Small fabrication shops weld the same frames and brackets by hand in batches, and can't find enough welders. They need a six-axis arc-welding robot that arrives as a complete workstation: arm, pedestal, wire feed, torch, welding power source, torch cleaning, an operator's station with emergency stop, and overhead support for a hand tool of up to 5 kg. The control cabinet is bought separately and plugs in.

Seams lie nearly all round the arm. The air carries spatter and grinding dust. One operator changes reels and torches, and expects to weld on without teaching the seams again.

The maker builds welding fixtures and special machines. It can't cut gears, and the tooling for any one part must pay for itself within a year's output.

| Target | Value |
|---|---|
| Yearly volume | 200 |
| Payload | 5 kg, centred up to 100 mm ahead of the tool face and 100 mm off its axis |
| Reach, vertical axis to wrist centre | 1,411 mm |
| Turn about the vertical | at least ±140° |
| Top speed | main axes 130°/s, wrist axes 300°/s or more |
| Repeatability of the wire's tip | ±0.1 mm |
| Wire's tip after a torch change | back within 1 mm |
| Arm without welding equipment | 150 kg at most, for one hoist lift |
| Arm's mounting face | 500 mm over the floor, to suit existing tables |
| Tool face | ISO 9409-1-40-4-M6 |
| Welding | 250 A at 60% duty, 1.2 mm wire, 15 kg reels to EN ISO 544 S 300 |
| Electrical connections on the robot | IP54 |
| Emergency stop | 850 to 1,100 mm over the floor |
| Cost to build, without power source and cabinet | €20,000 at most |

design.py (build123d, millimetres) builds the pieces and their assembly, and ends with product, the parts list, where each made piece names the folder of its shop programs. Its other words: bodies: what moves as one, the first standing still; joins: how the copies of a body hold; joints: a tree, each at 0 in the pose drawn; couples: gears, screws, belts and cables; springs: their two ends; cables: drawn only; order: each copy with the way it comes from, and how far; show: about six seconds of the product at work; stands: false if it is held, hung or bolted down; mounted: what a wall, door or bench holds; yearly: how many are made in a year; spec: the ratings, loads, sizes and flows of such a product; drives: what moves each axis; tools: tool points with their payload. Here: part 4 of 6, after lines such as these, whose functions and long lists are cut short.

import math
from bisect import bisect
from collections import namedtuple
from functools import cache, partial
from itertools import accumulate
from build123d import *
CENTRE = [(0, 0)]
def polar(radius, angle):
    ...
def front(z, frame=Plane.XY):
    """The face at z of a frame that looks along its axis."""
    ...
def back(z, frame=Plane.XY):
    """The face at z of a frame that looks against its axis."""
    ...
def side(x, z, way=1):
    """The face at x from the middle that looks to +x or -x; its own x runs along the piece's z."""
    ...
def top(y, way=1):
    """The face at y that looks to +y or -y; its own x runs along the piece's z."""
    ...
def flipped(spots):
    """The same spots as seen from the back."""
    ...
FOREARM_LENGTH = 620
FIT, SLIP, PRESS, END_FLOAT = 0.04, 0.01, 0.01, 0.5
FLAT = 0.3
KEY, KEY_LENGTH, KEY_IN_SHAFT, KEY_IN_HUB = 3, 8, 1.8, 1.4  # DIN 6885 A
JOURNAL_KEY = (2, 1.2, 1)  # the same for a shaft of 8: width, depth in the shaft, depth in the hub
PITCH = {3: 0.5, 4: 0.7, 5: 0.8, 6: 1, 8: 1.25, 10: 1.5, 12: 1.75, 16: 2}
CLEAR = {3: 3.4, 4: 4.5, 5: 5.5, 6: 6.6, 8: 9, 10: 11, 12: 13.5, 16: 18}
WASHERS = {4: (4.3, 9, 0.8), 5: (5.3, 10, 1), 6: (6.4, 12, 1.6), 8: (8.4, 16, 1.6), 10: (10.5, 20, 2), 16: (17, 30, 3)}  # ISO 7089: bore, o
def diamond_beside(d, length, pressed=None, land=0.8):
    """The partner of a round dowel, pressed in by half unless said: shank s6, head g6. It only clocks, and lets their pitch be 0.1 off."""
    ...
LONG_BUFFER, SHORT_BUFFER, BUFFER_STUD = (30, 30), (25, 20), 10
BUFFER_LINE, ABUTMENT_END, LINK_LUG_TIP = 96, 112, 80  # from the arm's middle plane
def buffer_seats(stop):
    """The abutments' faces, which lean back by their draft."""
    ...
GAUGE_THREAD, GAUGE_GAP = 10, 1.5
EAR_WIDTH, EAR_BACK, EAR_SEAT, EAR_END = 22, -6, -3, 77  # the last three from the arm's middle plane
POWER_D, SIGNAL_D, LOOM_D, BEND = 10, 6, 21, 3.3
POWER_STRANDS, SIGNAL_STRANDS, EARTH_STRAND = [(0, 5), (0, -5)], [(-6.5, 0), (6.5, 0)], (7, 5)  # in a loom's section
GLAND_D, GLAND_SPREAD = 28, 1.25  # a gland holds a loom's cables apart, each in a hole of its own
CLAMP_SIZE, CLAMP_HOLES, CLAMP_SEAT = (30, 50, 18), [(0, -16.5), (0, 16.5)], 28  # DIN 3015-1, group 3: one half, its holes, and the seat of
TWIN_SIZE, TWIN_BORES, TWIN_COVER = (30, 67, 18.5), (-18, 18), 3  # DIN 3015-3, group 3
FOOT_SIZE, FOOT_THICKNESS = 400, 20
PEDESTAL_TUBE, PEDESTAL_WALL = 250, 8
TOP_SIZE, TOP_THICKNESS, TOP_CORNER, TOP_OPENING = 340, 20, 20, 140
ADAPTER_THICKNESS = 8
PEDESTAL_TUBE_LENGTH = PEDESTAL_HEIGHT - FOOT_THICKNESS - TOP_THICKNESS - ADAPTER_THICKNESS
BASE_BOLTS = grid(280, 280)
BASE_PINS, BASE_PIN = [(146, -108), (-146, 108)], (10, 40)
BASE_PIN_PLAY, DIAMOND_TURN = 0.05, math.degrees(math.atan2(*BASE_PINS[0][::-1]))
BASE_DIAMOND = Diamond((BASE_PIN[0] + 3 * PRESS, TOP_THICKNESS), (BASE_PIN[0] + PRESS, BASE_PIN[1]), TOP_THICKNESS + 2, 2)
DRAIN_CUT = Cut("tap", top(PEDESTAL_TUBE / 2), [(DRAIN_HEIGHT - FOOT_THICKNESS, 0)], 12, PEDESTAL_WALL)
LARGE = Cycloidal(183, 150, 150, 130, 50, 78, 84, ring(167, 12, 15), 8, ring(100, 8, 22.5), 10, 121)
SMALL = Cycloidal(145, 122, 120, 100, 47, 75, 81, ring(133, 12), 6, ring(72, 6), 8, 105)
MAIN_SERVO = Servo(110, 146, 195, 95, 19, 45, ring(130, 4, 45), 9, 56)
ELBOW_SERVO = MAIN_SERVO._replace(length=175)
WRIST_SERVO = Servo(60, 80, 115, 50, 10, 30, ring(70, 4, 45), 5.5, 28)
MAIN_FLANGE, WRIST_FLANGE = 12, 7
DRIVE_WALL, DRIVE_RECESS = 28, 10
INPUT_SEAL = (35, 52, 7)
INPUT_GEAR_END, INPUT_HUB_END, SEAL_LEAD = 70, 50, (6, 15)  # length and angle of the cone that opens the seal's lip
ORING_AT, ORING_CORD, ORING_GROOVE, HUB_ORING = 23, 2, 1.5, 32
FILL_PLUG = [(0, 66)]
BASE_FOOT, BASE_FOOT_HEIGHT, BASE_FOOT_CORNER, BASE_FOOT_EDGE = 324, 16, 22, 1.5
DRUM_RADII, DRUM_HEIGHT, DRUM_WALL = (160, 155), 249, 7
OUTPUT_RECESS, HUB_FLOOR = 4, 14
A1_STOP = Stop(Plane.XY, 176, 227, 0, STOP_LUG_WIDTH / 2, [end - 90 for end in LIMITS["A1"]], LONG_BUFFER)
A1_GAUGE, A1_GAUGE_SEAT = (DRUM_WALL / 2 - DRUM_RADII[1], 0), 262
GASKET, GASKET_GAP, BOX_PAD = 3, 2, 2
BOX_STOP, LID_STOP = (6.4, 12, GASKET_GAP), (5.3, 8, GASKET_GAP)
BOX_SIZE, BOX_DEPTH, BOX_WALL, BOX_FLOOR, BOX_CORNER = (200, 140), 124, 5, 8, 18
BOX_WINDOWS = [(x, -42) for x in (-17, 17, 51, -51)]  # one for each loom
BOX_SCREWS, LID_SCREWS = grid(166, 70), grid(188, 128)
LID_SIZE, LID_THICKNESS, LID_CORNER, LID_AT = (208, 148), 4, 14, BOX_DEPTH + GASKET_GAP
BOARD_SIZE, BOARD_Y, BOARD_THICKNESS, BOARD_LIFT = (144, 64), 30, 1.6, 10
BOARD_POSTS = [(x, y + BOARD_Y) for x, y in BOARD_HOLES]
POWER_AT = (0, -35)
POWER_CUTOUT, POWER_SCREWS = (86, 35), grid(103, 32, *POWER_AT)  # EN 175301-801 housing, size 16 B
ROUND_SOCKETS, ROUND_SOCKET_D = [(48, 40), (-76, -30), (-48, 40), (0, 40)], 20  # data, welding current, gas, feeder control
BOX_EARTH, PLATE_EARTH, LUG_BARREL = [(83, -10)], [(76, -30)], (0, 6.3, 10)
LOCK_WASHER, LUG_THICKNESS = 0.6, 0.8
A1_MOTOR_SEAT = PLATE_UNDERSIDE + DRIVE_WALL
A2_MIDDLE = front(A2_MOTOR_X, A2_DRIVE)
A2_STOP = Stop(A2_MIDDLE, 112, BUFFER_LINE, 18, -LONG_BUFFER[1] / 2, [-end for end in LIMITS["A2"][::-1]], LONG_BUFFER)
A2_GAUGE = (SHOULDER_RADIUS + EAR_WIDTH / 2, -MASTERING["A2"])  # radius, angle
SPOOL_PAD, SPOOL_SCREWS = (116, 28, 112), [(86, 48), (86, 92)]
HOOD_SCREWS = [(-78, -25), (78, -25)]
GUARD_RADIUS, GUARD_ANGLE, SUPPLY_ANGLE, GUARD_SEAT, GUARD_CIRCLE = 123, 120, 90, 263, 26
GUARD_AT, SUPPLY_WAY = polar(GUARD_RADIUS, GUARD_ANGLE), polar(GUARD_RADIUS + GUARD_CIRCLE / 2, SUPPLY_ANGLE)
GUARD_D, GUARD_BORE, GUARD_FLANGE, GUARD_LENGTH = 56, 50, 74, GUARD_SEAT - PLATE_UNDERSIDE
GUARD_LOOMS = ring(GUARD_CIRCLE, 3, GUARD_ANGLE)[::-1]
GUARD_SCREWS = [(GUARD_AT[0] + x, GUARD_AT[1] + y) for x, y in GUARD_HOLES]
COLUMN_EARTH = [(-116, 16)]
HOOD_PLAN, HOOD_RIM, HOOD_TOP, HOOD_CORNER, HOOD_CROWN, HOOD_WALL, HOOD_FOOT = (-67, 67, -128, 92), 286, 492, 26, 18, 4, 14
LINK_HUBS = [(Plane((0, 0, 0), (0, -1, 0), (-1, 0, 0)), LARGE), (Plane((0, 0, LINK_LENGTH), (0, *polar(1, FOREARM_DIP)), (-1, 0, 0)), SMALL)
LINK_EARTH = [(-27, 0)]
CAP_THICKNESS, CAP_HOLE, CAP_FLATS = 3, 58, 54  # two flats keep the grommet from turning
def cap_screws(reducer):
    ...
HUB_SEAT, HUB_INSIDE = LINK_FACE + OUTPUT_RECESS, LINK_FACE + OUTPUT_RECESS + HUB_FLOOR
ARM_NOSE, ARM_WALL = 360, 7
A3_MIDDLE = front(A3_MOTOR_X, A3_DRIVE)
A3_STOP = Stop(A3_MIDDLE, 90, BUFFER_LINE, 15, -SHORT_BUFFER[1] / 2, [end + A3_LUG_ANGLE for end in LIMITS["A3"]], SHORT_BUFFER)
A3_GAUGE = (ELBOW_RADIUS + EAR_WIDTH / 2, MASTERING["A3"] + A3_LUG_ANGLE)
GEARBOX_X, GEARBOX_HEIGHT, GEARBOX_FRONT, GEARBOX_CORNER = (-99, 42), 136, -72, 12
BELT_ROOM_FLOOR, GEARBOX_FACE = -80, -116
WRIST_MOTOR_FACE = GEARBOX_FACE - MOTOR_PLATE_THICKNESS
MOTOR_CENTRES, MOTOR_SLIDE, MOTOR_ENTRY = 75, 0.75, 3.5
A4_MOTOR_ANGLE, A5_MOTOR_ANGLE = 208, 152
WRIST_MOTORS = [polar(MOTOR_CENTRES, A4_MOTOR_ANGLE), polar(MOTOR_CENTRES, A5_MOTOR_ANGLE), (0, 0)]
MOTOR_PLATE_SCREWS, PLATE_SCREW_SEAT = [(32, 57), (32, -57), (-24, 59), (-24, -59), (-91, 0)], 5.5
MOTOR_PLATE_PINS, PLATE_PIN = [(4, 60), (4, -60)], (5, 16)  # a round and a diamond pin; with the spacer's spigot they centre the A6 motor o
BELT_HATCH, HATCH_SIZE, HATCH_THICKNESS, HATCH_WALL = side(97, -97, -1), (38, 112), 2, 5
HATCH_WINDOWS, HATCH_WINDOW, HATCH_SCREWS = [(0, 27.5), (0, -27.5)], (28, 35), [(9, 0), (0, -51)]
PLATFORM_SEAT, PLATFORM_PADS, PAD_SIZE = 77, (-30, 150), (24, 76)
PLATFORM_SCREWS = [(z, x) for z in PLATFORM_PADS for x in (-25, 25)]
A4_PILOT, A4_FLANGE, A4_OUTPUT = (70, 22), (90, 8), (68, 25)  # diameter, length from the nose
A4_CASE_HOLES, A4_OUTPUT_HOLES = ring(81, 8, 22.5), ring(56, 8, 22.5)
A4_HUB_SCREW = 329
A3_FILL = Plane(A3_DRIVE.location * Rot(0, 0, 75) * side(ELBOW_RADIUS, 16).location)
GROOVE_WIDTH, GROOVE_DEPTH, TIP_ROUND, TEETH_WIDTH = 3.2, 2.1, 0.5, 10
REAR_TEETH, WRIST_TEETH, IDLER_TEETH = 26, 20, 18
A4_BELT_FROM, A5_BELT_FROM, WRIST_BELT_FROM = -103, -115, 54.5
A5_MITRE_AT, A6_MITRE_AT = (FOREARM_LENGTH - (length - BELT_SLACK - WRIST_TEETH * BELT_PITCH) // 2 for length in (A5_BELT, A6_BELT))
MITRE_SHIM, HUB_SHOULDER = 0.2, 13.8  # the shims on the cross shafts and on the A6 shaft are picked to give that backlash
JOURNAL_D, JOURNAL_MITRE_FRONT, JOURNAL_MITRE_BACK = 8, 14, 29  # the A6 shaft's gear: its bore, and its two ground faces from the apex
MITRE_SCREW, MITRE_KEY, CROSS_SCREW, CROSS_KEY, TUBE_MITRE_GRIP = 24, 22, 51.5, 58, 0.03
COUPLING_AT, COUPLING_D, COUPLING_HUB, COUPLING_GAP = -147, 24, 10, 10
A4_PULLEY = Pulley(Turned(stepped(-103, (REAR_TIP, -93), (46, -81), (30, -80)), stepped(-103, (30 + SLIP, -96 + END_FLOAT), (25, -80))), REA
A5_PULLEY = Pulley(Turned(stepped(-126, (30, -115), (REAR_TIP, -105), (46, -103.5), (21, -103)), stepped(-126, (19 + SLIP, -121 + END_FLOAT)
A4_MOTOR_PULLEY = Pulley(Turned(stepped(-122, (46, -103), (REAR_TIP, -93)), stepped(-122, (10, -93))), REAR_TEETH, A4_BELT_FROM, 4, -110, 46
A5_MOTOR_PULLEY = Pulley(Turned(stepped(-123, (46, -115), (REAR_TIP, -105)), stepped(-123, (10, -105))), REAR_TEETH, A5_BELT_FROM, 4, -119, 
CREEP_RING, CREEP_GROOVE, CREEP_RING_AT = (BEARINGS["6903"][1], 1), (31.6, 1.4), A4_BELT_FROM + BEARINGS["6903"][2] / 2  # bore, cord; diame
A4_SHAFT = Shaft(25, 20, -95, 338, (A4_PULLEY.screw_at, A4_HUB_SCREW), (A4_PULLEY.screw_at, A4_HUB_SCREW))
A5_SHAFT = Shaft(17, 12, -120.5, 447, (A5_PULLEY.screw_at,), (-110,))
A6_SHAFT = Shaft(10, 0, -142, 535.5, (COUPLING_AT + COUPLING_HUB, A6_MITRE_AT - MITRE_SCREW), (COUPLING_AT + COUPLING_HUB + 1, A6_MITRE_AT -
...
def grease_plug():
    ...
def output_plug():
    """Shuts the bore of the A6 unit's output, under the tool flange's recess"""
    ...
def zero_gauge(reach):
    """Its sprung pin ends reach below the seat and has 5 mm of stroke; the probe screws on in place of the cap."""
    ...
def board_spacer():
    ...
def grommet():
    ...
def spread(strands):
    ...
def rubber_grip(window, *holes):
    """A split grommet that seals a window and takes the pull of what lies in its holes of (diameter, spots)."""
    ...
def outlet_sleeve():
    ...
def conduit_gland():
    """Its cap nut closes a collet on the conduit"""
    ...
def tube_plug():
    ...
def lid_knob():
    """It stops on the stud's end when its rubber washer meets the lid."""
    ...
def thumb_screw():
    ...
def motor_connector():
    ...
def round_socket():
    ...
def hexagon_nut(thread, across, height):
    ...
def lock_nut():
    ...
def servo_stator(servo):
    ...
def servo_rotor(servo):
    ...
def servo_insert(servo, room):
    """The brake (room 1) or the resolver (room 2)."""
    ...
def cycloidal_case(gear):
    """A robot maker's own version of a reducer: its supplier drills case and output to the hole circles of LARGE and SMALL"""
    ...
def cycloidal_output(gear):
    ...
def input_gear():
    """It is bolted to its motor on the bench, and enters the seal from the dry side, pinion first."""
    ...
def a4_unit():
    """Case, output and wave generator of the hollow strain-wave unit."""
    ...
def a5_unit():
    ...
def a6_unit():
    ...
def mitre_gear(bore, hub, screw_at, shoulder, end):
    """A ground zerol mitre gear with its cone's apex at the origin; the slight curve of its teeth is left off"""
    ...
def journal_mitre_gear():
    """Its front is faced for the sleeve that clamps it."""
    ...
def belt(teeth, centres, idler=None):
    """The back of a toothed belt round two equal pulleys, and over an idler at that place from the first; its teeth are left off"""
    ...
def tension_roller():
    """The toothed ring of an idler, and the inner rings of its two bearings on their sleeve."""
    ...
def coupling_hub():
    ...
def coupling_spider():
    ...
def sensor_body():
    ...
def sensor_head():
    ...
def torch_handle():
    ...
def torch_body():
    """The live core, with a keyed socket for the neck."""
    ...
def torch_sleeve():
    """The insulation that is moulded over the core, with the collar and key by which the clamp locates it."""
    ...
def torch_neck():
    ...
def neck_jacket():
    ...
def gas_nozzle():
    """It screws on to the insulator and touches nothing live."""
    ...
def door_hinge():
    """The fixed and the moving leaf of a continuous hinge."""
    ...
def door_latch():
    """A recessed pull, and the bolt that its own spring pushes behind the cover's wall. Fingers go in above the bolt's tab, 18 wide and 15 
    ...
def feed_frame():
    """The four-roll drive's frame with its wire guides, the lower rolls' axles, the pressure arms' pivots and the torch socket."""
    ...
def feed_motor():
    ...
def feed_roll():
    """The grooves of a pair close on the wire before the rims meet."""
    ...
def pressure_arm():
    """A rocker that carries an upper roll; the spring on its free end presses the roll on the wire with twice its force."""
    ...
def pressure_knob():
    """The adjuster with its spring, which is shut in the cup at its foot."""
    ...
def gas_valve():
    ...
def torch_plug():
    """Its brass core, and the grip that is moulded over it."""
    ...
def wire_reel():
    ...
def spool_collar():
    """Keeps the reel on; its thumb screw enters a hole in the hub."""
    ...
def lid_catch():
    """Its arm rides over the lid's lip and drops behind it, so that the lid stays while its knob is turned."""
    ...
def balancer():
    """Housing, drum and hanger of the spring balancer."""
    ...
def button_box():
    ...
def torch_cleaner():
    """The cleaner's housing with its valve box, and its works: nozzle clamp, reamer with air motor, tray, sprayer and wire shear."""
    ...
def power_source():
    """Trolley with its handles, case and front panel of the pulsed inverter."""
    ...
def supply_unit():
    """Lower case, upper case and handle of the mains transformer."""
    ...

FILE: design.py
# ======== Screws and other small parts: their job, then their piece, their body and their places

def on(frame, face, spots=CENTRE):
    return [frame * face.location * Pos(*spot) for spot in spots]


def washered(job, d, length, body, places):
    return {f"{job} washers": (f"Washer M{d}", body, places), job: (f"Screw M{d}x{length}", body, [place * Pos(0, 0, WASHERS[d][2]) for place in places])}


def pin_pair(job, piece, body, frame, face, spots):
    """A round dowel, and a diamond pin that is relieved toward it."""
    (fixed, clocking), (x, y, _) = on(frame, face, spots), Vector(spots[0]) - Vector(spots[1])
    return {f"{job} pin": (f"{piece} pin", body, [fixed]), f"{job} diamond pin": (f"{piece} diamond pin", body, [clocking * Rot(0, 0, math.degrees(math.atan2(y, x)))])}


def earth_parts(job, body, place):
    """A serrated washer that bites through the paint, the lead's lug, and their screw or nut."""
    stack = (("washer", "Lock washer", 0), ("lug", "Earth lug", LOCK_WASHER), ("fastener", "Nut M5" if job == "plate" else "Screw M5x8", LOCK_WASHER + LUG_THICKNESS))
    return {f"{job} earth {part}": (piece, body, [place * Pos(0, 0, z)]) for part, piece, z in stack}


def main_drive_parts(axis, drive, gear, motor_body, output_body):
    floor = front(gear.output_end + HUB_FLOOR)
    case_length = {8: 35, 6: 30}[gear.case_screw]
    return {f"{axis} case": (f"Screw M{gear.case_screw}x{case_length}", motor_body, on(drive, front(gear.flange_end), gear.case_holes)),
            f"{axis} hub seal": ("Hub O-ring", output_body, on(drive, front(gear.output_end + ORING_GROOVE / 2))),
            **washered(f"{axis} output", gear.output_screw, 30, output_body, on(drive, floor, gear.output_holes)),
            f"{axis} motor": ("Screw M8x22", motor_body, on(drive, back(-MAIN_FLANGE), MAIN_SERVO.holes)),
            f"{axis} draw screw": ("Screw M5x40", f"{axis} rotor", on(drive, front(INPUT_GEAR_END))),
            f"{axis} drain": ("Drain nipple" if axis == "A1" else "Grease plug", output_body, on(drive, floor))}


def tensioner_parts(axis, hand):
    def at(height, spot):
        return [ARM * side(FORK_SIDE + height, 0, hand).location * TENSION_PLACES[axis] * Pos(*spot)]

    roller = TENSION_ARM[1] + WASHERS[4][2]
    return {f"{axis} tension {job}": (piece, f"{axis} tension roller" if job == "roller" else "wrist", places) for job, piece, places in (
        ("arm", "Tension arm", at(0, (0, 0))), ("clamp", "Screw M5x20", at(TENSION_ARM[1], (0, 0))), ("washer", "Washer M4", at(TENSION_ARM[1], TENSION_ROLLER)),
        ("hub", "Tension roller hub", at(roller, TENSION_ROLLER)), ("roller", "Tension roller", at(roller, TENSION_ROLLER)), ("axle", "Button screw M4x20", at(roller + TEETH_WIDTH, TENSION_ROLLER)))}


def set_screw(d, length, body, frame, shaft, z):
    return f"Set screw M{d}x{length}", body, on(frame, side(shaft / 2 - FLAT + length, z))


def shaft_keys(body, frame, shaft):
    return {f"{body} key {k}": ("Shaft key" if seat.d[1] == KEY else "Journal key", body, on(frame, seat.face.offset(-seat.depth), seat.spots)) for k, seat in enumerate(key_seats(shaft), 1)}


def clamp_parts(job, piece, body, height, places):
    return {f"{job} lower halves": (piece, body, places), f"{job} upper halves": (piece, body, [place * back(2 * height).location for place in places])}


CROSS_BODIES = ["A5 cross shaft", "A6 cross shaft", "A6 idler shaft", "A6 input"]
MOTOR_AXES = [ARM * Pos(*at) for at in WRIST_MOTORS]
LID_FACE = front(LID_AT + LID_THICKNESS)
EARTH_POINTS = {"box": ("base", *on(BOX, front(BOX_FLOOR), BOX_EARTH)), "plate": ("base", *on(BOX, back(LID_AT), flipped(PLATE_EARTH))),
                "column": ("column", *on(BASE, front(GUARD_SEAT), COLUMN_EARTH)), "link": ("link arm", *on(LINK, front(HUB_INSIDE, LINK_HUBS[0][0]), LINK_EARTH))}
SMALL_PARTS = {
    **washered("base bolts", 16, 45, "base", on(BASE, front(BASE_FOOT_HEIGHT), BASE_BOLTS)),
    "base pin": ("Base pin", "base", on(BASE, front(-TOP_THICKNESS - ADAPTER_THICKNESS), BASE_PINS[:1])),
    "diamond pin": ("Diamond pin", "base", [BASE * Pos(*BASE_PINS[1], -TOP_THICKNESS - ADAPTER_THICKNESS) * Rot(0, 0, DIAMOND_TURN)]),
    **main_drive_parts("A1", MAIN_DRIVES[0], LARGE, "column", "base"),
    **main_drive_parts("A2", MAIN_DRIVES[1], LARGE, "column", "link arm"),
    **main_drive_parts("A3", MAIN_DRIVES[2], SMALL, "arm", "link arm"),
    "A1 fill": ("Grease plug", "column", on(MAIN_DRIVES[0], back(0), flipped(FILL_PLUG))),
    "A2 fill": ("Grease plug", "column", on(MAIN_DRIVES[1], back(0), FILL_PLUG)),
    "A3 fill": ("Set screw M8x10", "arm", on(ARM, A3_FILL.offset(-1.5))),
    "drain outlet": ("Drain union", "base", on(Pos(0, 0, FOOT_THICKNESS), DRAIN_CUT.face, DRAIN_CUT.spots)),
    "plate earth stud": ("Button screw M5x12", "base", on(BOX, LID_FACE, PLATE_EARTH)),
    **{job: part for name, where in EARTH_POINTS.items() for job, part in earth_parts(name, *where).items()},
    "guard tube": ("Button screw M3x10", "column", on(BASE, front(GUARD_SEAT + 4), GUARD_SCREWS)),
    "A1 buffers": ("Long buffer", "base", [BASE * seat.location for seat in buffer_seats(A1_STOP)]),
    "A2 buffers": ("Long buffer", "column", [BASE * seat.location for seat in buffer_seats(A2_STOP)]),
    "A3 buffers": ("Short buffer", "arm", [ARM * seat.location for seat in buffer_seats(A3_STOP)]),
    "A1 gauge": ("Zero gauge", "column", on(BASE, front(A1_GAUGE_SEAT), [A1_GAUGE])),
    "A2 gauge": ("Long zero gauge", "column", on(BASE, back(EAR_SEAT, A2_MIDDLE), flipped([polar(*A2_GAUGE)]))),
    "A3 gauge": ("Long zero gauge", "arm", on(ARM, back(EAR_SEAT, A3_MIDDLE), flipped([polar(*A3_GAUGE)]))),
    "junction box": ("Screw M6x22", "base", on(BOX, front(BOX_FLOOR), BOX_SCREWS)),
    "board spacers": ("Board spacer", "base", on(BOX, front(BOX_FLOOR), BOARD_POSTS)),

    "board": ("Screw M3x6", "base", on(BOX, front(BOX_FLOOR + BOARD_LIFT + BOARD_THICKNESS), BOARD_POSTS)),
    "box gasket stops": ("Box gasket stop", "base", on(BOX, front(-GASKET_GAP), BOX_SCREWS)),
    "lid gasket stops": ("Lid gasket stop", "base", on(BOX, front(BOX_DEPTH), LID_SCREWS)),
    "terminal boot": ("Terminal boot", "base", on(BOX, back(LID_AT - 4), flipped(ROUND_SOCKETS[1:2]))),
    "connector plate": ("Button screw M5x16", "base", on(BOX, LID_FACE, LID_SCREWS)),
    "motor connector": ("Button screw M4x12", "base", on(BOX, LID_FACE.offset(4), POWER_SCREWS)),
    "motor connector nuts": ("Nut M4", "base", on(BOX, back(LID_AT), flipped(POWER_SCREWS))),
    "hood": ("Screw M5x20", "column", on(BASE, front(A1_MOTOR_SEAT + HOOD_FOOT), HOOD_SCREWS)),
    "caps": ("Button screw M5x12", "link arm", [place for cap, (_, gear) in zip(CAPS, LINK_HUBS) for place in on(cap, front(CAP_THICKNESS), cap_screws(gear))]),
    **clamp_parts("link clamp", "Loom clamp half", "link arm", CLAMP_SIZE[2], LOOM_CLAMPS[:2]),
    "link clamp screws": ("Screw M6x35", "link arm", [place for pad in LOOM_CLAMPS[:2] for place in on(pad, front(CLAMP_SEAT), CLAMP_HOLES)]),
    "belt hatch": ("Button screw M4x8", "arm", on(ARM, BELT_HATCH.offset(HATCH_THICKNESS), HATCH_SCREWS)),
    **pin_pair("motor plate", "Motor plate", "arm", ARM, back(GEARBOX_FACE + PLATE_PIN[1] / 2), MOTOR_PLATE_PINS),
    "belt room plug": ("Grease plug", "arm", on(ARM, side(GEARBOX_X[1], A4_PULLEY.screw_at))),
    "motor plate": ("Screw M5x16", "arm", on(ARM, back(WRIST_MOTOR_FACE + PLATE_SCREW_SEAT), MOTOR_PLATE_SCREWS)),
    **washered("A4 motor", 4, 16, "arm", on(WRIST_DRIVES[0], back(-WRIST_FLANGE), WRIST_SERVO.holes)),
    **washered("A5 motor", 4, 16, "arm", on(WRIST_DRIVES[1], back(-WRIST_FLANGE), WRIST_SERVO.holes)),
    **washered("A6 motor", 4, 70, "arm", on(WRIST_DRIVES[2], back(-WRIST_FLANGE), WRIST_SERVO.holes)),
    "A4 motor pulley": set_screw(4, 10, "A4 rotor", MOTOR_AXES[0], WRIST_SERVO.shaft, A4_MOTOR_PULLEY.screw_at),
    "A5 motor pulley": set_screw(4, 10, "A5 rotor", MOTOR_AXES[1], WRIST_SERVO.shaft, A5_MOTOR_PULLEY.screw_at),
    "A4 pulley": set_screw(4, 10, "A4 shaft", ARM, A4_SHAFT.d, A4_PULLEY.screw_at),
    "A4 pulley ring": ("Pulley O-ring", "A4 shaft", on(ARM, back(CREEP_RING_AT))),
    "A4 hub": set_screw(4, 5, "A4 shaft", ARM, A4_SHAFT.d, A4_HUB_SCREW),
    "A5 pulley": set_screw(3, 6, "A5 shaft", ARM, A5_SHAFT.d, A5_PULLEY.screw_at),
    **shaft_keys("A4 shaft", ARM, A4_SHAFT), **shaft_keys("A5 shaft", ARM, A5_SHAFT), **shaft_keys("A6 shaft", ARM, A6_SHAFT),
    **{job: part for body, shaft in zip(CROSS_BODIES, CROSS_SHAFTS) for job, part in shaft_keys(body, shaft, CROSS_SHAFT).items()},
    **{f"{body} shim": ("Mitre shim", body, on(axis, front(CARTRIDGE_BEARINGS[0] - MITRE_SHIM))) for body, axis in zip(CROSS_BODIES, CROSS_AXES)},
    **{f"{body} seal": ("Cross shaft seal", housing, on(axis, back(CROSS_SEAL_AT + CROSS_SEAL[2]))) for body, axis, housing in zip(CROSS_BODIES, CROSS_AXES, ("wrist", "wrist", "wrist", "swing"))},
    "A6 mitre": set_screw(4, 5, "A6 shaft", ARM, JOURNAL_D, A6_SHAFT.flats[1]),
    "A6 shaft shim": ("Journal shim", "A6 shaft", on(ARM, front(LOCATING_AT - MITRE_SHIM))),
    "A6 shaft end washers": ("End washer", "A6 shaft", on(ARM, front(SLOT_FLOOR))),
    "A6 shaft end": ("Button screw M4x16", "A6 shaft", on(ARM, front(SLOT_FLOOR + END_WASHER[2]))),
    **{f"coupling hub {k}": set_screw(3, 6, "A6 shaft", hub, A6_SHAFT.d, COUPLING_HUB) for k, hub in enumerate(COUPLING_HUBS, 1)},
    **{f"{body} mitre": set_screw(4, 5, body, shaft, CROSS_SHAFT.d, MITRE_SCREW) for body, shaft in zip(CROSS_BODIES, CROSS_SHAFTS)},
    **{f"{body} hub": set_screw(3, 6, body, shaft, CROSS_SHAFT.d, CROSS_SCREW) for body, shaft in zip([*CROSS_BODIES, "A5 input"], [*CROSS_SHAFTS, A5_DRIVE])},
    "A4 case": ("Screw M4x16", "arm", on(ARM, front(ARM_NOSE + A4_FLANGE[1]), A4_CASE_HOLES)),
    "A4 output": ("Screw M4x16", "wrist", on(ARM, front(WRIST_SEAT + WRIST_WEB), A4_OUTPUT_HOLES)),
    "fork": ("Screw M4x20", "wrist", on(ARM, front(FORK_FACE + FORK_FLANGE), FORK_SCREWS)),
    "fork plug": ("Grease plug", "wrist", on(ARM, side(FORK_SIDE, FORK_PLUG_AT, -1))),
    **{f"cartridge {k}": ("Screw M3x10", "wrist", on(axis, front(CARTRIDGE_END), CARTRIDGE_HOLES)) for k, axis in enumerate(CROSS_AXES[:3], 1)},
    **tensioner_parts("A5", 1), **tensioner_parts("A6", -1),
    "wrist buffer sleeves": ("Spacer sleeve", "wrist", on(ARM, front(A5_BUFFER_AT), A5_BUFFER_SCREWS)),
    "wrist buffer": ("Button screw M5x16", "wrist", on(ARM, front(A5_BUFFER_AT + A5_BUFFER_SIZE[2]), A5_BUFFER_SCREWS)),
    "wrist buffer plug": ("Buffer plug", "wrist", on(ARM, front(A5_BUFFER_AT + A5_BUFFER_SIZE[2]))),
    "A5 case": ("Screw M3x10", "wrist", on(A5_DRIVE, front(CARTRIDGE_END), A5_CASE_HOLES)),
    "A5 output": ("Screw M4x12", "swing", on(SWING * side(0, 0).location, back(SWING_WALL), A5_OUTPUT_HOLES)),
    **{f"belt cover {k}": ("Screw M4x20", "wrist", on(ARM, side(FORK_SIDE + COVER_SEAT, 0, way), COVER_SCREWS)) for k, way in ((1, 1), (2, -1))},
    "A6 case": ("Screw M3x60", "swing", on(SWING, front(A6_CASE_END), A6_CASE_HOLES)),
    "A6 plug": ("Set screw M6x8", "swing", on(SWING, A6_PLUG_FACE.offset(-1))),
    "swing fill": ("Set screw M6x8", "swing", on(SWING, SWING_FILL.face.offset(-0.5))),
    "swing ring": ("Retaining ring", "swing", on(SWING, side(SWING_RING_AT, 0, -1))),
    "A6 drain": ("Output plug", "flange", on(SWING, front(A6_OUTPUT_FACE + 3))),
    **pin_pair("A6", "Output", "flange", SWING, front(FLANGE_WEB - A6_PIN[1]), A6_PINS),
    "tool flange": ("Screw M3x10", "flange", on(SWING, front(FLANGE_WEB), A6_OUTPUT_HOLES)),
    "flange pin": ("Flange pin", "flange", on(TOOL, front(-6), FLANGE_PIN)),
    **washered("adapter", 6, 16, "flange", on(TOOL, front(INSULATOR_WEB), FLANGE_HOLES)),
    "sensor": ("Screw M4x45", "flange", on(TOOL, front(SENSOR_END), SENSOR_HOLES)),
    "sensor pin": ("Sensor pin", "flange", on(TOOL, front(INSULATOR_LENGTH - SENSOR_PIN[1] / 2), SENSOR_PIN_AT)),
    **pin_pair("sensor head", "Holder", "flange", TOOL, HOLDER_PIN_FOOT, flipped(HEAD_PINS)),
    **pin_pair("clamp", "Holder", "flange", TORCH, HOLDER_PIN_FOOT, flipped(CLAMP_PINS)),
    "holder": ("Screw M6x22", "flange", on(TOOL, side(HOLDER_THICKNESS / 2, 0), HOLDER_HOLES)),
    "clamp": ("Screw M5x35", "flange", on(TORCH, side(CLAMP_BLOCK[1], 0), CLAMP_SCREWS)),
    "platform": ("Screw M8x16", "arm", on(ARM, top(PLATFORM_TOP), PLATFORM_SCREWS)),
    "rails": ("Screw M6x16", "arm", on(ARM, top(PLATFORM_SEAT, -1), rail_spots(RAIL_LOWER_SCREWS))),
    "feeder floor": ("Screw M6x16", "arm", on(ARM, top(FEEDER_BOTTOM + SHEET), rail_spots(RAIL_UPPER_SCREWS))),
    "wire drive": ("Screw M6x10", "arm", on(ARM, top(FEEDER_BOTTOM, -1), flipped(FEED_FEET + VALVE_FEET))),
    "feeder cover left": ("Button screw M3x10", "arm", on(ARM, side(FEEDER_WIDTH / 2 + HINGE_LEAF, 0), flipped(FEEDER_SCREWS))),
    "feeder door": ("Button screw M3x8", "feeder door", on(DOOR_SIDE, front(DOOR_THICKNESS + HINGE_LEAF), HINGE_SCREWS) + on(DOOR_SIDE, front(DOOR_THICKNESS), GRIP_SCREWS)),
    "feeder door nuts": ("Nut M3", "feeder door", on(DOOR_SIDE, back(0), flipped(HINGE_SCREWS)) + on(DOOR_SIDE, back(-HINGE_LEAF), flipped(GRIP_SCREWS))),
    "feeder cover right": ("Button screw M3x8", "arm", on(ARM, side(FEEDER_WIDTH / 2, 0, -1), FEEDER_SCREWS)),
    "conduit bracket": ("Screw M6x16", "arm", on(ARM, side(PLATFORM_WIDTH / 2 + EYE_SHEET, 0), flipped(EYE_SCREWS))),
    "conduit bracket nuts": ("Nut M6", "arm", on(ARM, side(SHEET - PLATFORM_WIDTH / 2, 0, -1), EYE_SCREWS)),
    **clamp_parts("platform clamp", "Loom clamp half", "arm", CLAMP_SIZE[2], LOOM_CLAMPS[2:]),
    "platform clamp screws": ("Screw M6x40", "arm", on(LOOM_CLAMPS[2], front(CLAMP_SEAT), CLAMP_HOLES)),
    "platform clamp nuts": ("Nut M6", "arm", on(LOOM_CLAMPS[2], back(-SHEET), CLAMP_HOLES)),
    **clamp_parts("skirt clamp", "Twin clamp half", "arm", TWIN_SIZE[2], [SKIRT_CLAMP]),
    "skirt clamp cover": ("Twin clamp cover", "arm", on(SKIRT_CLAMP, front(2 * TWIN_SIZE[2]))),
    "skirt clamp screw": ("Screw M8x55", "arm", on(SKIRT_CLAMP, front(2 * TWIN_SIZE[2] + TWIN_COVER))),
    "skirt clamp nut": ("Nut M8", "arm", on(SKIRT_CLAMP, back(-SHEET))),
    "conduit gland": ("Conduit gland", "arm", on(ARM, back(FEED_INLET), flipped([WIRE_LINE]))),
    **washered("spool case", 5, 10, "column", on(REEL, front(CASE_WALL), CASE_SCREW)),
    "lid catch": ("Lid catch", "column", on(REEL, CATCH_SEAT)),
    "lid catch screws": ("Button screw M4x12", "column", on(REEL, CATCH_SEAT.offset(CATCH_FOOT), CATCH_SCREWS)),
    "lid catch nuts": ("Nut M4", "column", on(REEL, back(-CASE_WALL, CATCH_SEAT), CATCH_SCREWS)),
    "spool bracket": ("Screw M8x20", "column", on(BASE, front(A1_MOTOR_SEAT + BRACKET_THICKNESS), SPOOL_SCREWS)),
    "spool axle": ("Screw M12x20", "column", on(REEL, back(-BRACKET_THICKNESS))),
    "drag washer": ("Drag washer", "column", on(REEL, front(SPOOL_HUB_FROM - DRAG_WASHER))),
    "brake stud": ("Brake stud", "column", on(REEL, front(STUD_END))),
    "thrust washer": ("Thrust washer", "reel", on(REEL, front(BRAKE_SEAT))),
    "brake washer": ("Washer M8", "column", on(REEL, front(SPRING_AT + BRAKE_SPRING["fitted_length"]))),
    "brake nut": ("Brake nut", "column", on(REEL, front(SPRING_AT + BRAKE_SPRING["fitted_length"] + WASHERS[8][2]))),
    "drive pin": ("Drive pin", "reel", on(REEL, front(SPOOL_HUB_FROM), DRIVE_HOLE)),
    "spool collar": ("Collar screw", "reel", on(REEL, side(COLLAR_D / 2, COLLAR_AT + COLLAR_WIDTH / 2))),
    "spool lid washer": ("Lid washer", "column", on(REEL, front(SPOOL_WIDTH))),
    "spool lid": ("Lid knob", "column", on(REEL, front(SPOOL_WIDTH + LID_WASHER))),
    "feed motor": ("Screw M4x20", "arm", on(ARM, side(WIRE_LINE[0] - 8, 0), flipped(FEED_MOTOR_SCREWS))),
    **washered("pressure arms", 5, 10, "arm", on(ARM, side(PIVOT_END, 0), flipped(PRESSURE_PIVOTS))),
    "cleaner works": ("Screw M6x30", "base", on(CLEANER, Plane.XZ.offset(CLEANER_SIZE[1] / 2 + 20), CLEANER_SCREWS)),
    "power source roof": ("Screw M6x30", "base", on(Pos(*WELDER_AT), front(WELDER_SIZE[2] - 50), ROOF_SCREWS)),
    "power source panel": ("Screw M6x30", "base", on(Pos(*WELDER_AT), Plane.XZ, PANEL_SCREWS)),
    "transformer top": ("Button screw M5x12", "base", on(Pos(*SUPPLY_AT), Plane.YZ.offset(SUPPLY_SIZE[0] / 2), SUPPLY_SCREWS)),
    "transformer handle": ("Screw M6x30", "base", on(Pos(*SUPPLY_AT), front(SUPPLY_SIZE[2] + 20), HANDLE_SCREWS)),
    "balancer": ("Set screw M6x8", "base", on(BALANCER, front(BALANCER_DROP + MAST_TUBE[0] / 2 + 8))),
    "balancer hub": ("Screw M12x20", "base", on(BALANCER, Plane.XZ.offset(BALANCER_HUB))),
    "button box": ("Screw M8x20", "base", on(BUTTON_BOX, back(-STAND_PLATE), POST_CAP_SCREWS)),
    "cleaner": ("Screw M8x20", "base", on(CLEANER, back(-STAND_PLATE), POST_CAP_SCREWS)),
}

# Ball bearings: type, place, then body and copy of the shaft, and of the housing
BEARING_SEATS = [
    ("6005", ARM * Pos(0, 0, BELT_ROOM_FLOOR), "A4 shaft", "A4 shaft-1", "arm", "Arm housing-1"),
    ("6903", ARM * Pos(0, 0, A4_BELT_FROM), "A5 shaft", "A5 shaft-1", "A4 shaft", "A4 pulley-1"),
    ("6800", ARM * Pos(0, 0, A5_PULLEY.blank.inside[0][1]), "A6 shaft", "A6 shaft-1", "A5 shaft", "A5 pulley-1"),
    ("6203", ARM * Pos(0, 0, FORK_FACE + 3), "A5 shaft", "A5 shaft-1", "wrist", "Wrist fork-1"),
    ("6808", SWING * side(SWING_BEARING_AT, 0, -1).location, "wrist", "Bearing cartridge-3", "swing", "Swing housing-1"),
    *(("6900", CROSS_AXES[k] * Pos(0, 0, z), CROSS_BODIES[k], f"Cross shaft-{k + 1}", *(("wrist", f"Bearing cartridge-{k + 1}") if k < 3 else ("swing", "A6 housing-1")))
      for k in range(4) for z in CARTRIDGE_BEARINGS),
    ("698", ARM * Pos(0, 0, LOCATING_AT), "A6 shaft", "A6 shaft-1", "wrist", "Wrist fork-1"),
]


def fitted(piece, shape=None):
    """Every copy of a small part, in its place."""
    return [place * (shape or screw(piece)) for name, _, places in SMALL_PARTS.values() if name == piece for place in places]


def fitted_rings(name, which):
    shape = bearing_ring(name, which)
    return [place * shape for kind, place, *_ in BEARING_SEATS if kind == name]


if __name__ == "__main__":
    main_stator, main_rotor, main_brake, main_resolver = servo_stator(MAIN_SERVO), servo_rotor(MAIN_SERVO), servo_insert(MAIN_SERVO, 1), servo_insert(MAIN_SERVO, 2)
    wrist_stator, wrist_rotor, wrist_brake, wrist_resolver = servo_stator(WRIST_SERVO), servo_rotor(WRIST_SERVO), servo_insert(WRIST_SERVO, 1), servo_insert(WRIST_SERVO, 2)
    large_case, large_output, pinion, input_seal, large_ring = cycloidal_case(LARGE), cycloidal_output(LARGE), input_gear(), lip_seal(*INPUT_SEAL), o_ring(LARGE.pilot - 2 * ORING_GROOVE)
    a4_parts, a5_parts, a6_parts, plug_parts = a4_unit(), a5_unit(), a6_unit(), torch_plug()
    mitre = mitre_gear(CROSS_SHAFT.d, 20, MITRE_SCREW, HUB_SHOULDER, CARTRIDGE_BEARINGS[0] - MITRE_SHIM)
    cross_shaft, cartridge, driving_pulley, driven_pulley, belt_cover = make_cross_shaft(), make_bearing_cartridge(), make_driving_pulley(), make_driven_pulley(), make_belt_cover()
    jaw_hub, cap_grommet, socket, nut, rail, roll, lever, post_cap = coupling_hub(), grommet(), round_socket(), hexagon_nut(ROUND_SOCKET_D, 26, 4), make_feeder_rail(), feed_roll(), pressure_arm(), make_post_cap()
    balancer_parts, cleaner_parts, welder_parts, supply_parts = balancer(), torch_cleaner(), power_source(), supply_unit()
    idler_parts, hinge_parts, latch_parts, knob = tension_roller(), door_hinge(), door_latch(), pressure_knob()
    gland = rubber_grip(GLAND_D, (POWER_D, spread(POWER_STRANDS)), (SIGNAL_D, spread(SIGNAL_STRANDS)))
    assembly = Compound(children=[
        Pos(0, 0, 0) * make_pedestal_foot(),  # Pedestal foot-1
        Pos(0, 0, FOOT_THICKNESS) * make_pedestal_tube(),  # Pedestal tube-1
        Pos(0, 0, FOOT_THICKNESS + PEDESTAL_TUBE_LENGTH) * make_pedestal_top(),  # Pedestal top-1
        BASE * Pos(0, 0, -ADAPTER_THICKNESS) * make_adapter_plate(),  # Adapter plate-1
        BASE * make_base(),  # Base-1
        BOX * make_junction_box(),  # Junction box-1
        *[BOX * Pos(*window, BOX_FLOOR) * gland for window in BOX_WINDOWS],  # Harness grommet
        BASE * Pos(*SUPPLY_WAY, GUARD_SEAT) * rubber_grip(GLAND_D, (LOOM_D, CENTRE)),  # Supply grommet-1
        BOX * Pos(0, BOARD_Y, BOX_FLOOR + BOARD_LIFT) * make_resolver_board(),  # Resolver board-1
        BOX * Pos(0, 0, -(GASKET + GASKET_GAP) / 2) * make_box_gasket(),  # Box gasket-1
        BOX * Pos(0, 0, LID_AT - (GASKET + GASKET_GAP) / 2) * make_lid_gasket(),  # Lid gasket-1
        *fitted("Box gasket stop", flat_ring(*BOX_STOP)),  # Box gasket stop
        *fitted("Lid gasket stop", flat_ring(*LID_STOP)),  # Lid gasket stop
        BOX * Pos(0, 0, LID_AT) * make_connector_plate(),  # Connector plate-1
        BOX * LID_FACE.location * Pos(*POWER_AT) * motor_connector(),  # Motor connector-1
        BOX * LID_FACE.location * Pos(*ROUND_SOCKETS[0]) * socket,  # Data socket-1
        BOX * LID_FACE.location * Pos(*ROUND_SOCKETS[1]) * socket,  # Welding socket-1
        BOX * LID_FACE.location * Pos(*ROUND_SOCKETS[2]) * socket,  # Gas socket-1
        BOX * LID_FACE.location * Pos(*ROUND_SOCKETS[3]) * socket,  # Control socket-1
        *[BOX * Pos(*spot, LID_AT - 4) * nut for spot in ROUND_SOCKETS],  # Socket nut
        *fitted("Terminal boot", plain(1, [(23, 4.5), (27, 41)], [(ROUND_SOCKET_D - 1.2, 6), (24, 41)])),  # Terminal boot
        BASE * make_column(),  # Column-1
        BASE * Pos(*GUARD_AT, GUARD_SEAT) * make_guard_tube(),  # Guard tube-1
        BASE * Pos(*GUARD_AT, GUARD_SEAT + 4) * rubber_grip(GUARD_BORE, (LOOM_D, GUARD_LOOMS)),  # Cable clamp-1
        BASE * make_motor_hood(),  # Motor hood-1
        *[drive * main_stator for drive in MAIN_DRIVES[:2]],  # Main motor stator
        *[drive * main_rotor for drive in MAIN_DRIVES[:2]],  # Main motor rotor
        *[drive * main_brake for drive in MAIN_DRIVES[:2]],  # Main motor brake
        *[drive * main_resolver for drive in MAIN_DRIVES[:2]],  # Main motor resolver
        *[drive * large_case for drive in MAIN_DRIVES[:2]],  # Main reducer case
        *[drive * large_output for drive in MAIN_DRIVES[:2]],  # Main reducer output
        *[drive * pinion for drive in MAIN_DRIVES[:2]],  # Main reducer input gear
        *[drive * Pos(0, 0, ORING_AT) * large_ring for drive in MAIN_DRIVES[:2]],  # Main O-ring
        *[drive * Pos(0, 0, DRIVE_WALL - DRIVE_RECESS - INPUT_SEAL[2]) * input_seal for drive in MAIN_DRIVES],  # Input seal
        LINK * make_link_arm(),  # Link arm-1
        CAPS[0] * make_shoulder_cap(),  # Shoulder cap-1
        CAPS[1] * make_elbow_cap(),  # Elbow cap-1
        *[place * cap_grommet for place in GROMMETS],  # Grommet
        ARM * make_arm_housing(),  # Arm housing-1
        MAIN_DRIVES[2] * servo_stator(ELBOW_SERVO),  # Elbow motor stator-1

        MAIN_DRIVES[2] * servo_rotor(ELBOW_SERVO),  # Elbow motor rotor-1
        MAIN_DRIVES[2] * servo_insert(ELBOW_SERVO, 1),  # Elbow motor brake-1
        MAIN_DRIVES[2] * servo_insert(ELBOW_SERVO, 2),  # Elbow motor resolver-1
        MAIN_DRIVES[2] * cycloidal_case(SMALL),  # Elbow reducer case-1
        MAIN_DRIVES[2] * cycloidal_output(SMALL),  # Elbow reducer output-1
        MAIN_DRIVES[2] * pinion,  # Elbow reducer input gear-1
        MAIN_DRIVES[2] * Pos(0, 0, ORING_AT) * o_ring(SMALL.pilot - 2 * ORING_GROOVE),  # Elbow O-ring-1
        ARM * Pos(0, 0, WRIST_MOTOR_FACE) * make_motor_plate(),  # Motor plate-1
        WRIST_DRIVES[2] * make_motor_spacer(),  # Motor spacer-1
        ARM * BELT_HATCH.location * make_belt_hatch(),  # Belt hatch-1
        *[drive * wrist_stator for drive in WRIST_DRIVES],  # Wrist motor stator
        *[drive * wrist_rotor for drive in WRIST_DRIVES],  # Wrist motor rotor
        *[drive * wrist_brake for drive in WRIST_DRIVES],  # Wrist motor brake
        *[drive * wrist_resolver for drive in WRIST_DRIVES],  # Wrist motor resolver
        MOTOR_AXES[0] * make_a4_motor_pulley(),  # A4 motor pulley-1
        MOTOR_AXES[1] * make_a5_motor_pulley(),  # A5 motor pulley-1
        ARM * make_a4_pulley(),  # A4 pulley-1
        ARM * make_a5_pulley(),  # A5 pulley-1
        ARM * Pos(0, 0, A4_BELT_FROM) * Rot(0, 0, A4_MOTOR_ANGLE) * belt(REAR_TEETH, MOTOR_CENTRES),  # Motor belt-1
        ARM * Pos(0, 0, A5_BELT_FROM) * Rot(0, 0, A5_MOTOR_ANGLE) * belt(REAR_TEETH, MOTOR_CENTRES),  # Motor belt-2
        *[hub * jaw_hub for hub in COUPLING_HUBS],  # Coupling hub
        COUPLING_HUBS[0] * coupling_spider(),  # Coupling spider-1
        ARM * make_a4_shaft(),  # A4 shaft-1
        ARM * make_a5_shaft(),  # A5 shaft-1
        ARM * plain(STEADY_FROM, [(STEADY_D + 2 * PRESS, STEADY_TO)], [(A6_SHAFT.d + FIT, STEADY_TO)]),  # Steady bearing-1
        ARM * make_a6_shaft(),  # A6 shaft-1
        ARM * a4_parts[0],  # A4 circular spline-1
        ARM * a4_parts[1],  # A4 flexspline-1
        ARM * a4_parts[2],  # A4 wave generator-1
        ARM * make_wrist_body(),  # Wrist body-1
        ARM * Pos(0, 0, SEAL_AT) * lip_seal(*SHAFT_SEAL),  # Wrist seal-1
        ARM * make_bearing_spacer(),  # Bearing spacer-1
        ARM * make_wrist_fork(),  # Wrist fork-1
        ARM * Pos(0, 0, SLOT_FLOOR) * make_bearing_retainer(),  # Bearing retainer-1
        ARM * Pos(0, 0, A5_BUFFER_AT) * make_wrist_buffer(),  # Wrist buffer-1
        ARM * back(A5_MITRE_AT).location * mitre_gear(A5_SHAFT.d - TUBE_MITRE_GRIP, 28, None, 23, A5_MITRE_AT - FORK_FACE - 15),  # Tube mitre gear-1
        ARM * back(A6_MITRE_AT).location * journal_mitre_gear(),  # Journal mitre gear-1
        ARM * make_gear_sleeve(),  # Gear sleeve-1
        *[place * mitre for place in CROSS_SHAFTS],  # Mitre gear
        *[place * cross_shaft for place in CROSS_SHAFTS],  # Cross shaft
        *[place * cartridge for place in CROSS_AXES[:3]],  # Bearing cartridge
        *[place * driving_pulley for place in CROSS_SHAFTS[:2]],  # Driving pulley
        *[place * driven_pulley for place in (A5_DRIVE, CROSS_SHAFTS[2])],  # Driven pulley
        CROSS_AXES[0] * Pos(0, 0, WRIST_BELT_FROM) * belt(WRIST_TEETH, FOREARM_LENGTH - A5_MITRE_AT, IDLERS["A5"] - Vector(A5_MITRE_AT, 0)),  # A5 belt-1
        CROSS_AXES[1] * Pos(0, 0, WRIST_BELT_FROM) * belt(WRIST_TEETH, FOREARM_LENGTH - A6_MITRE_AT, IDLERS["A6"] - Vector(A6_MITRE_AT, 0)),  # A6 belt-1
        *fitted("Tension arm", make_tension_arm()),  # Tension arm
        *fitted("Tension roller", idler_parts[0]),  # Tension roller
        *fitted("Tension roller hub", idler_parts[1]),  # Tension roller hub
        *[ARM * side(FORK_SIDE, 0, way).location * belt_cover for way in (1, -1)],  # Belt cover
        A5_DRIVE * a5_parts[0],  # A5 circular spline-1
        SWING * side(0, 0).location * a5_parts[1],  # A5 flexspline-1
        A5_DRIVE * a5_parts[2],  # A5 wave generator-1
        SWING * make_swing_housing(),  # Swing housing-1
        SWING * make_a6_housing(),  # A6 housing-1
        SWING * a6_parts[0],  # A6 circular spline-1
        SWING * a6_parts[1],  # A6 flexspline-1
        CROSS_SHAFTS[3] * a6_parts[2],  # A6 wave generator-1
        SWING * make_tool_flange(),  # Tool flange-1
        TOOL * make_insulating_adapter(),  # Insulating adapter-1
        TOOL * sensor_body(),  # Collision sensor-1
        TOOL * sensor_head(),  # Collision sensor head-1
        TOOL * side(-HOLDER_THICKNESS / 2, 0).location * make_torch_holder(),  # Torch holder-1
        TORCH * make_torch_clamp(),  # Torch clamp-1
        TORCH * torch_handle(),  # Torch handle-1
        TORCH * torch_body(),  # Torch body-1
        TORCH * torch_sleeve(),  # Torch sleeve-1
        TORCH * torch_neck(),  # Torch neck-1
        TORCH * neck_jacket(),  # Neck jacket-1
        TORCH * plain(NECK_START + 0.5, [(36, NECK_START + 20)], [(24, NECK_START + 17), (NECK_CORE + 0.2, NECK_START + 20)]),  # Neck nut-1
        TORCH * NECK_END * plain(0, [(24, 3), NOZZLE_THREAD], [(NECK_CORE, NOZZLE_THREAD[1])]),  # Nozzle insulator-1
        TORCH * NECK_END * plain(26, [(6, 34), (8, NOZZLE_LENGTH - 2)], [(1.3, NOZZLE_LENGTH - 2)]),  # Contact tip-1
        TORCH * NECK_END * gas_nozzle(),  # Gas nozzle-1
        ARM * make_feeder_platform(),  # Feeder platform-1
        ARM * make_conduit_bracket(),  # Conduit bracket-1
        *fitted("Loom clamp half", clamp_half(CLAMP_SIZE, [0], 6, CLAMP_HOLES, CLAMP_SEAT)),  # Loom clamp half
        *fitted("Twin clamp half", clamp_half(TWIN_SIZE, TWIN_BORES, 8, CENTRE)),  # Twin clamp half
        *fitted("Twin clamp cover", plate(TWIN_SIZE[:2], TWIN_COVER, 5, [(CLEAR[8], CENTRE)])),  # Twin clamp cover
        *fitted("Conduit gland", conduit_gland()),  # Conduit gland
        *[ARM * Pos(0, PLATFORM_TOP, z) * rail for z in RAILS],  # Feeder rail
        ARM * make_feeder_floor(),  # Feeder floor-1
        ARM * make_feeder_cover(),  # Feeder cover-1
        DOOR_SIDE * make_feeder_door(),  # Feeder door-1
        DOOR_SIDE * hinge_parts[0],  # Door hinge-1
        DOOR_SIDE * hinge_parts[1],  # Door hinge leaf-1
        DOOR_SIDE * latch_parts[0],  # Door pull-1
        DOOR_SIDE * latch_parts[1],  # Door bolt-1
        ARM * feed_frame(),  # Feed frame-1
        ARM * feed_motor(),  # Feed motor-1
        *[place * roll for place in on(ARM, side(WIRE_LINE[0] - 8, 0), flipped(FEED_ROLLS))],  # Feed roll
        *[ARM * Pos(WIRE_LINE[0] - 8, y, z) * lever for z, y in FEED_ROLLS[1::2]],  # Pressure arm
        *[place * knob for place in on(ARM, top(FEED_ROLLS[1][1] + 34), PRESSURE_KNOBS)],  # Pressure knob
        ARM * gas_valve(),  # Gas valve-1
        ARM * Pos(*WIRE_LINE) * plug_parts[0],  # Torch plug-1
        ARM * Pos(*WIRE_LINE) * plug_parts[1],  # Plug grip-1
        BASE * make_spool_bracket(),  # Spool bracket-1
        REEL * make_spool_case(),  # Spool case-1
        REEL * back(SPOOL_WIDTH).location * make_spool_lid(),  # Spool lid-1
        *fitted("Lid catch", lid_catch()),  # Lid catch
        REEL * make_spool_axle(),  # Spool axle-1
        REEL * make_spool_hub(),  # Spool hub-1
        REEL * wire_reel(),  # Wire reel-1
        *fitted("Drag washer", flat_ring(AXLE_D, AXLE_SHOULDER, DRAG_WASHER)),  # Drag washer
        *fitted("Thrust washer", flat_ring(*THRUST_WASHER)),  # Thrust washer
        REEL * Pos(0, 0, SPRING_AT) * make_brake_spring(),  # Brake spring-1
        *fitted("Brake stud", plain(-BRAKE_STUD, [(8, 0)])),  # Brake stud
        *fitted("Brake nut", lock_nut()),  # Brake nut
        *fitted("Collar screw", thumb_screw()),  # Collar screw
        REEL * OUTLET.location * outlet_sleeve(),  # Conduit grommet-1
        REEL * OUTLET.location * plain(-17, [(14, -12)], [(CONDUIT_D, -12)]),  # Conduit ferrule-1
        REEL * Pos(0, 0, COLLAR_AT) * spool_collar(),  # Spool collar-1
        Pos(*MAST_AT) * make_mast_foot(),  # Mast foot-1
        Pos(*MAST_AT) * make_mast(),  # Mast-1
        Pos(*MAST_AT, MAST_HEIGHT) * top(-MAST_ARM, -1).location * tube_plug(),  # Mast plug-1
        BALANCER * balancer_parts[0],  # Balancer housing-1
        BALANCER * balancer_parts[1],  # Balancer drum-1
        BALANCER * balancer_parts[2],  # Balancer hanger-1
        Pos(*BUTTON_AT) * make_button_post_foot(),  # Button post foot-1
        Pos(*BUTTON_AT, STAND_PLATE) * make_button_post(),  # Button post-1
        BUTTON_BOX * button_box(),  # Button box-1
        Pos(*CLEANER_AT) * make_cleaner_post_foot(),  # Cleaner post foot-1
        Pos(*CLEANER_AT, STAND_PLATE) * make_cleaner_post(),  # Cleaner post-1
        *[place * Pos(0, 0, -STAND_PLATE) * post_cap for place in (BUTTON_BOX, CLEANER)],  # Post cap
        CLEANER * cleaner_parts[0],  # Cleaner housing-1
        CLEANER * cleaner_parts[1],  # Cleaner works-1
        Pos(*WELDER_AT) * welder_parts[0],  # Power source trolley-1
        Pos(*WELDER_AT) * welder_parts[1],  # Power source case-1
        Pos(*WELDER_AT) * welder_parts[2],  # Power source panel-1
        Pos(*SUPPLY_AT) * supply_parts[0],  # Transformer case-1
        Pos(*SUPPLY_AT) * supply_parts[1],  # Transformer top-1
        Pos(*SUPPLY_AT) * supply_parts[2],  # Transformer handle-1
        *fitted_rings("698", "inner"),  # Bearing 698 inner
        *fitted_rings("698", "outer"),  # Bearing 698 outer
        *fitted_rings("6800", "inner"),  # Bearing 6800 inner
        *fitted_rings("6800", "outer"),  # Bearing 6800 outer
        *fitted_rings("6900", "inner"),  # Bearing 6900 inner
        *fitted_rings("6900", "outer"),  # Bearing 6900 outer
        *fitted_rings("6903", "inner"),  # Bearing 6903 inner
        *fitted_rings("6903", "outer"),  # Bearing 6903 outer
        *fitted_rings("6203", "inner"),  # Bearing 6203 inner
        *fitted_rings("6203", "outer"),  # Bearing 6203 outer
        *fitted_rings("6005", "inner"),  # Bearing 6005 inner
        *fitted_rings("6005", "outer"),  # Bearing 6005 outer
        *fitted_rings("6808", "inner"),  # Bearing 6808 inner
        *fitted_rings("6808", "outer"),  # Bearing 6808 outer
        *fitted("Grease plug", grease_plug()),  # Grease plug
        *fitted("Output plug", output_plug()),  # Output plug
        *fitted("Short buffer", stop_buffer(*SHORT_BUFFER)),  # Short buffer
        *fitted("Long buffer", stop_buffer(*LONG_BUFFER)),  # Long buffer
        *fitted("Buffer plug", plain(-5, [(A5_BUFFER_HOLE + 0.4, 0), (A5_BUFFER_HOLE + 4, 1.5)])),  # Buffer plug
        *fitted("Shaft key", parallel_key(KEY)),  # Shaft key
        *fitted("Journal key", parallel_key(JOURNAL_KEY[0])),  # Journal key
        *fitted("Mitre shim", flat_ring(CROSS_SHAFT.d + 0.05, 13.5, MITRE_SHIM)),  # Mitre shim
        *fitted("Journal shim", flat_ring(JOURNAL_D + 0.05, 11, MITRE_SHIM)),  # Journal shim
        *fitted("End washer", flat_ring(*END_WASHER)),  # End washer
        *fitted("Retaining ring", retaining_ring()),  # Retaining ring
        *fitted("Cross shaft seal", lip_seal(*CROSS_SEAL)),  # Cross shaft seal
        *fitted("Lid knob", lid_knob()),  # Lid knob
        *fitted("Lid washer", plain(0, [(30, LID_WASHER)], [(8.4, LID_WASHER)])),  # Lid washer
        *fitted("Zero gauge", zero_gauge(A1_GAUGE_SEAT - DRUM_HEIGHT - GAUGE_GAP)),  # Zero gauge
        *fitted("Long zero gauge", zero_gauge(LINK_LUG_TIP - EAR_SEAT - GAUGE_GAP)),  # Long zero gauge
        *fitted("Board spacer", board_spacer()),  # Board spacer
        *fitted("Base pin", dowel(*BASE_PIN)),  # Base pin
        *fitted("Diamond pin", diamond_pin(BASE_DIAMOND)),  # Diamond pin
        *fitted("Sensor pin", dowel(*SENSOR_PIN)),  # Sensor pin
        *fitted("Holder pin", dowel(*HOLDER_PIN)),  # Holder pin
        *fitted("Holder diamond pin", diamond_pin(diamond_beside(*HOLDER_PIN))),  # Holder diamond pin
        *fitted("Flange pin", dowel(6, 14)),  # Flange pin
        *fitted("Output pin", dowel(*A6_PIN)),  # Output pin
        *fitted("Output diamond pin", diamond_pin(A6_DIAMOND)),  # Output diamond pin
        *fitted("Motor plate pin", dowel(*PLATE_PIN)),  # Motor plate pin
        *fitted("Motor plate diamond pin", diamond_pin(diamond_beside(*PLATE_PIN))),  # Motor plate diamond pin
        *fitted("Drive pin", dowel(*DRIVE_PIN)),  # Drive pin
        *fitted("Nut M3", hexagon_nut(3, 5.5, 2.4)),  # Nut M3
        *fitted("Nut M8", hexagon_nut(8, 13, 6.8)),  # Nut M8
        *fitted("Nut M6", hexagon_nut(6, 10, 5.2)),  # Nut M6
        *fitted("Nut M5", hexagon_nut(5, 8, 4.7)),  # Nut M5
        *fitted("Earth lug", earth_lug()),  # Earth lug
        *fitted("Lock washer", plain(0, [(10, LOCK_WASHER)], [(5.3, LOCK_WASHER)])),  # Lock washer
        *fitted("Nut M4", hexagon_nut(4, 7, 3.2)),  # Nut M4
        *fitted("Hub O-ring", o_ring(HUB_ORING)),  # Hub O-ring
        *fitted("Pulley O-ring", o_ring(*CREEP_RING)),  # Pulley O-ring
        *fitted("Drain nipple", plain(-10, [(12, 0), (17, 6), (8, 22)], [(5, 22)])),  # Drain nipple
        *fitted("Drain union", plain(-24, [(8, -PEDESTAL_WALL), (12, 0), (17, 5), (14, 12)])),  # Drain union
        *fitted("Spacer sleeve", plain(0, [(8, A5_BUFFER_SIZE[2])], [(5.3, A5_BUFFER_SIZE[2])])),  # Spacer sleeve
        *fitted("Washer M4", washer(4)),  # Washer M4
        *fitted("Washer M5", washer(5)),  # Washer M5
        *fitted("Washer M6", washer(6)),  # Washer M6
        *fitted("Washer M8", washer(8)),  # Washer M8
        *fitted("Washer M10", washer(10)),  # Washer M10
        *fitted("Washer M16", washer(16)),  # Washer M16
        *fitted("Button screw M3x8"),  # Button screw M3x8
        *fitted("Button screw M3x10"),  # Button screw M3x10
        *fitted("Button screw M4x8"),  # Button screw M4x8
        *fitted("Button screw M4x12"),  # Button screw M4x12
        *fitted("Button screw M4x16"),  # Button screw M4x16
        *fitted("Button screw M4x20"),  # Button screw M4x20
        *fitted("Button screw M5x12"),  # Button screw M5x12
        *fitted("Button screw M5x16"),  # Button screw M5x16
        *fitted("Screw M3x6"),  # Screw M3x6
        *fitted("Screw M3x10"),  # Screw M3x10
        *fitted("Screw M3x60"),  # Screw M3x60
        *fitted("Screw M4x12"),  # Screw M4x12
        *fitted("Screw M4x16"),  # Screw M4x16
        *fitted("Screw M4x20"),  # Screw M4x20
        *fitted("Screw M4x45"),  # Screw M4x45
        *fitted("Screw M4x70"),  # Screw M4x70
        *fitted("Screw M5x8"),  # Screw M5x8
        *fitted("Screw M5x10"),  # Screw M5x10
        *fitted("Screw M5x16"),  # Screw M5x16
        *fitted("Screw M5x20"),  # Screw M5x20
        *fitted("Screw M5x35"),  # Screw M5x35
        *fitted("Screw M5x40"),  # Screw M5x40
        *fitted("Screw M6x10"),  # Screw M6x10
        *fitted("Screw M6x16"),  # Screw M6x16
        *fitted("Screw M6x22"),  # Screw M6x22
        *fitted("Screw M6x30"),  # Screw M6x30
        *fitted("Screw M6x35"),  # Screw M6x35
        *fitted("Screw M6x40"),  # Screw M6x40
        *fitted("Screw M8x16"),  # Screw M8x16
        *fitted("Screw M8x20"),  # Screw M8x20
        *fitted("Screw M8x22"),  # Screw M8x22
        *fitted("Screw M8x30"),  # Screw M8x30
        *fitted("Screw M8x35"),  # Screw M8x35
        *fitted("Screw M8x55"),  # Screw M8x55
        *fitted("Screw M10x30"),  # Screw M10x30
        *fitted("Screw M12x20"),  # Screw M12x20
        *fitted("Screw M16x45"),  # Screw M16x45
        *fitted("Set screw M3x6"),  # Set screw M3x6
        *fitted("Set screw M4x5"),  # Set screw M4x5
        *fitted("Set screw M4x10"),  # Set screw M4x10
        *fitted("Set screw M6x8"),  # Set screw M6x8
        *fitted("Set screw M8x10"),  # Set screw M8x10
    ])


# ======== The product

def point(frame, *at):
    return [round(v, 4) for v in (frame * Pos(*at)).position]


def way(frame, *along):
    return [round(v, 7) for v in ((frame * Pos(*along)).position - frame.position).normalized()]


def copies(piece, *numbers):
    return [f"{piece}-{k}" for k in numbers]


def first(*pieces):
    return [f"{piece}-1" for piece in pieces]


def small(*jobs):
    """The names of the small parts that do these jobs."""
    counts, names = {}, []
    for job, (piece, _, places) in SMALL_PARTS.items():
        before = counts.get(piece, 0)
        counts[piece] = before + len(places)
        if job in jobs:
            names += copies(piece, *range(before + 1, counts[piece] + 1))
    return names


def rings(seat):
    """The inner and the outer ring in one of BEARING_SEATS."""
    kind = BEARING_SEATS[seat][0]
    number = sum(other[0] == kind for other in BEARING_SEATS[:seat + 1])
    return [f"Bearing {kind} inner-{number}", f"Bearing {kind} outer-{number}"]


def motor_case(size, k):
    return [f"{size} motor {part}-{k}" for part in ("stator", "brake", "resolver")]


def motor(size, k):
    return [*motor_case(size, k), f"{size} motor rotor-{k}"]


def reducer(size, k):
    return [f"{size} reducer {part}-{k}" for part in ("case", "output")]


def strain_wave(axis):
    return first(f"{axis} circular spline", f"{axis} flexspline", f"{axis} wave generator")


def threads(d, face, depth, spots=CENTRE, male=False, pitch=None):
    return [{"male": male, "d": d, "pitch": pitch or PITCH[d], "from": point(face.location, *spot, 0), "to": point(face.location, *spot, -depth)} for spot in spots]


def made(material, finish, *pieces):
    return {piece: {"folder": piece.lower().replace(" ", "_"), "material": material, "finish": finish} for piece in pieces}


def bought(name, material, *parts):
    """The parts of one bought unit: piece, finish, grams, and its threads if it has any."""
    return {piece: {"bought": name, "material": material, "finish": finish, "grams": grams, **({"threads": tapped[0]} if tapped else {})} for piece, finish, grams, *tapped in parts}


def servo_pieces(size, rating, grams, tapped=()):
    parts = zip(("stator", "rotor", "brake", "resolver"), (BLACK, "steel", "blackened steel", "copper"), grams, ((), tapped, (), ()))
    return bought(f"AC servo motor 400 V {rating} with 24 V brake and resolver", "steel C45", *((f"{size} motor {part}", finish, mass, *holes) for part, finish, mass, holes in parts))


def reducer_pieces(size, rating, gear, case_grams, output_grams):
    return bought(f"cycloidal reducer {rating}, {gear.ratio}:1, with main bearings and output seal, flanges drilled to order", "alloy steel 42CrMo4", (f"{size} reducer case", ORANGE, case_grams),
                  (f"{size} reducer output", "steel", output_grams, threads(gear.output_screw, front(gear.output_end), 20, gear.output_holes)), (f"{size} reducer input gear", "blackened steel", 270))


ORANGE, BLACK, BLUE, GREY, WHITE = "#ea6a28 paint", "#1d1d20 paint", "#2f86c8 paint", "#9b9ba0 paint", "#ececee paint"
FEEDER_BLUE = "#3a8fd0 paint"
TORCH_UNIT, NECK_UNIT = "air-cooled robot torch body 250 A, insulated and keyed", "insulated torch neck 35 degrees with union nut and gas diffuser"
IDLER_UNIT = "toothed idler HTD 5M, 18 teeth, on two sealed ball races, bore 4"
PLUG_UNIT = "insulated torch cable plug 350 A"
SCREW_STANDARDS = {"Screw": "ISO4762", "Button screw": "ISO7380", "Set screw": "ISO4026"}
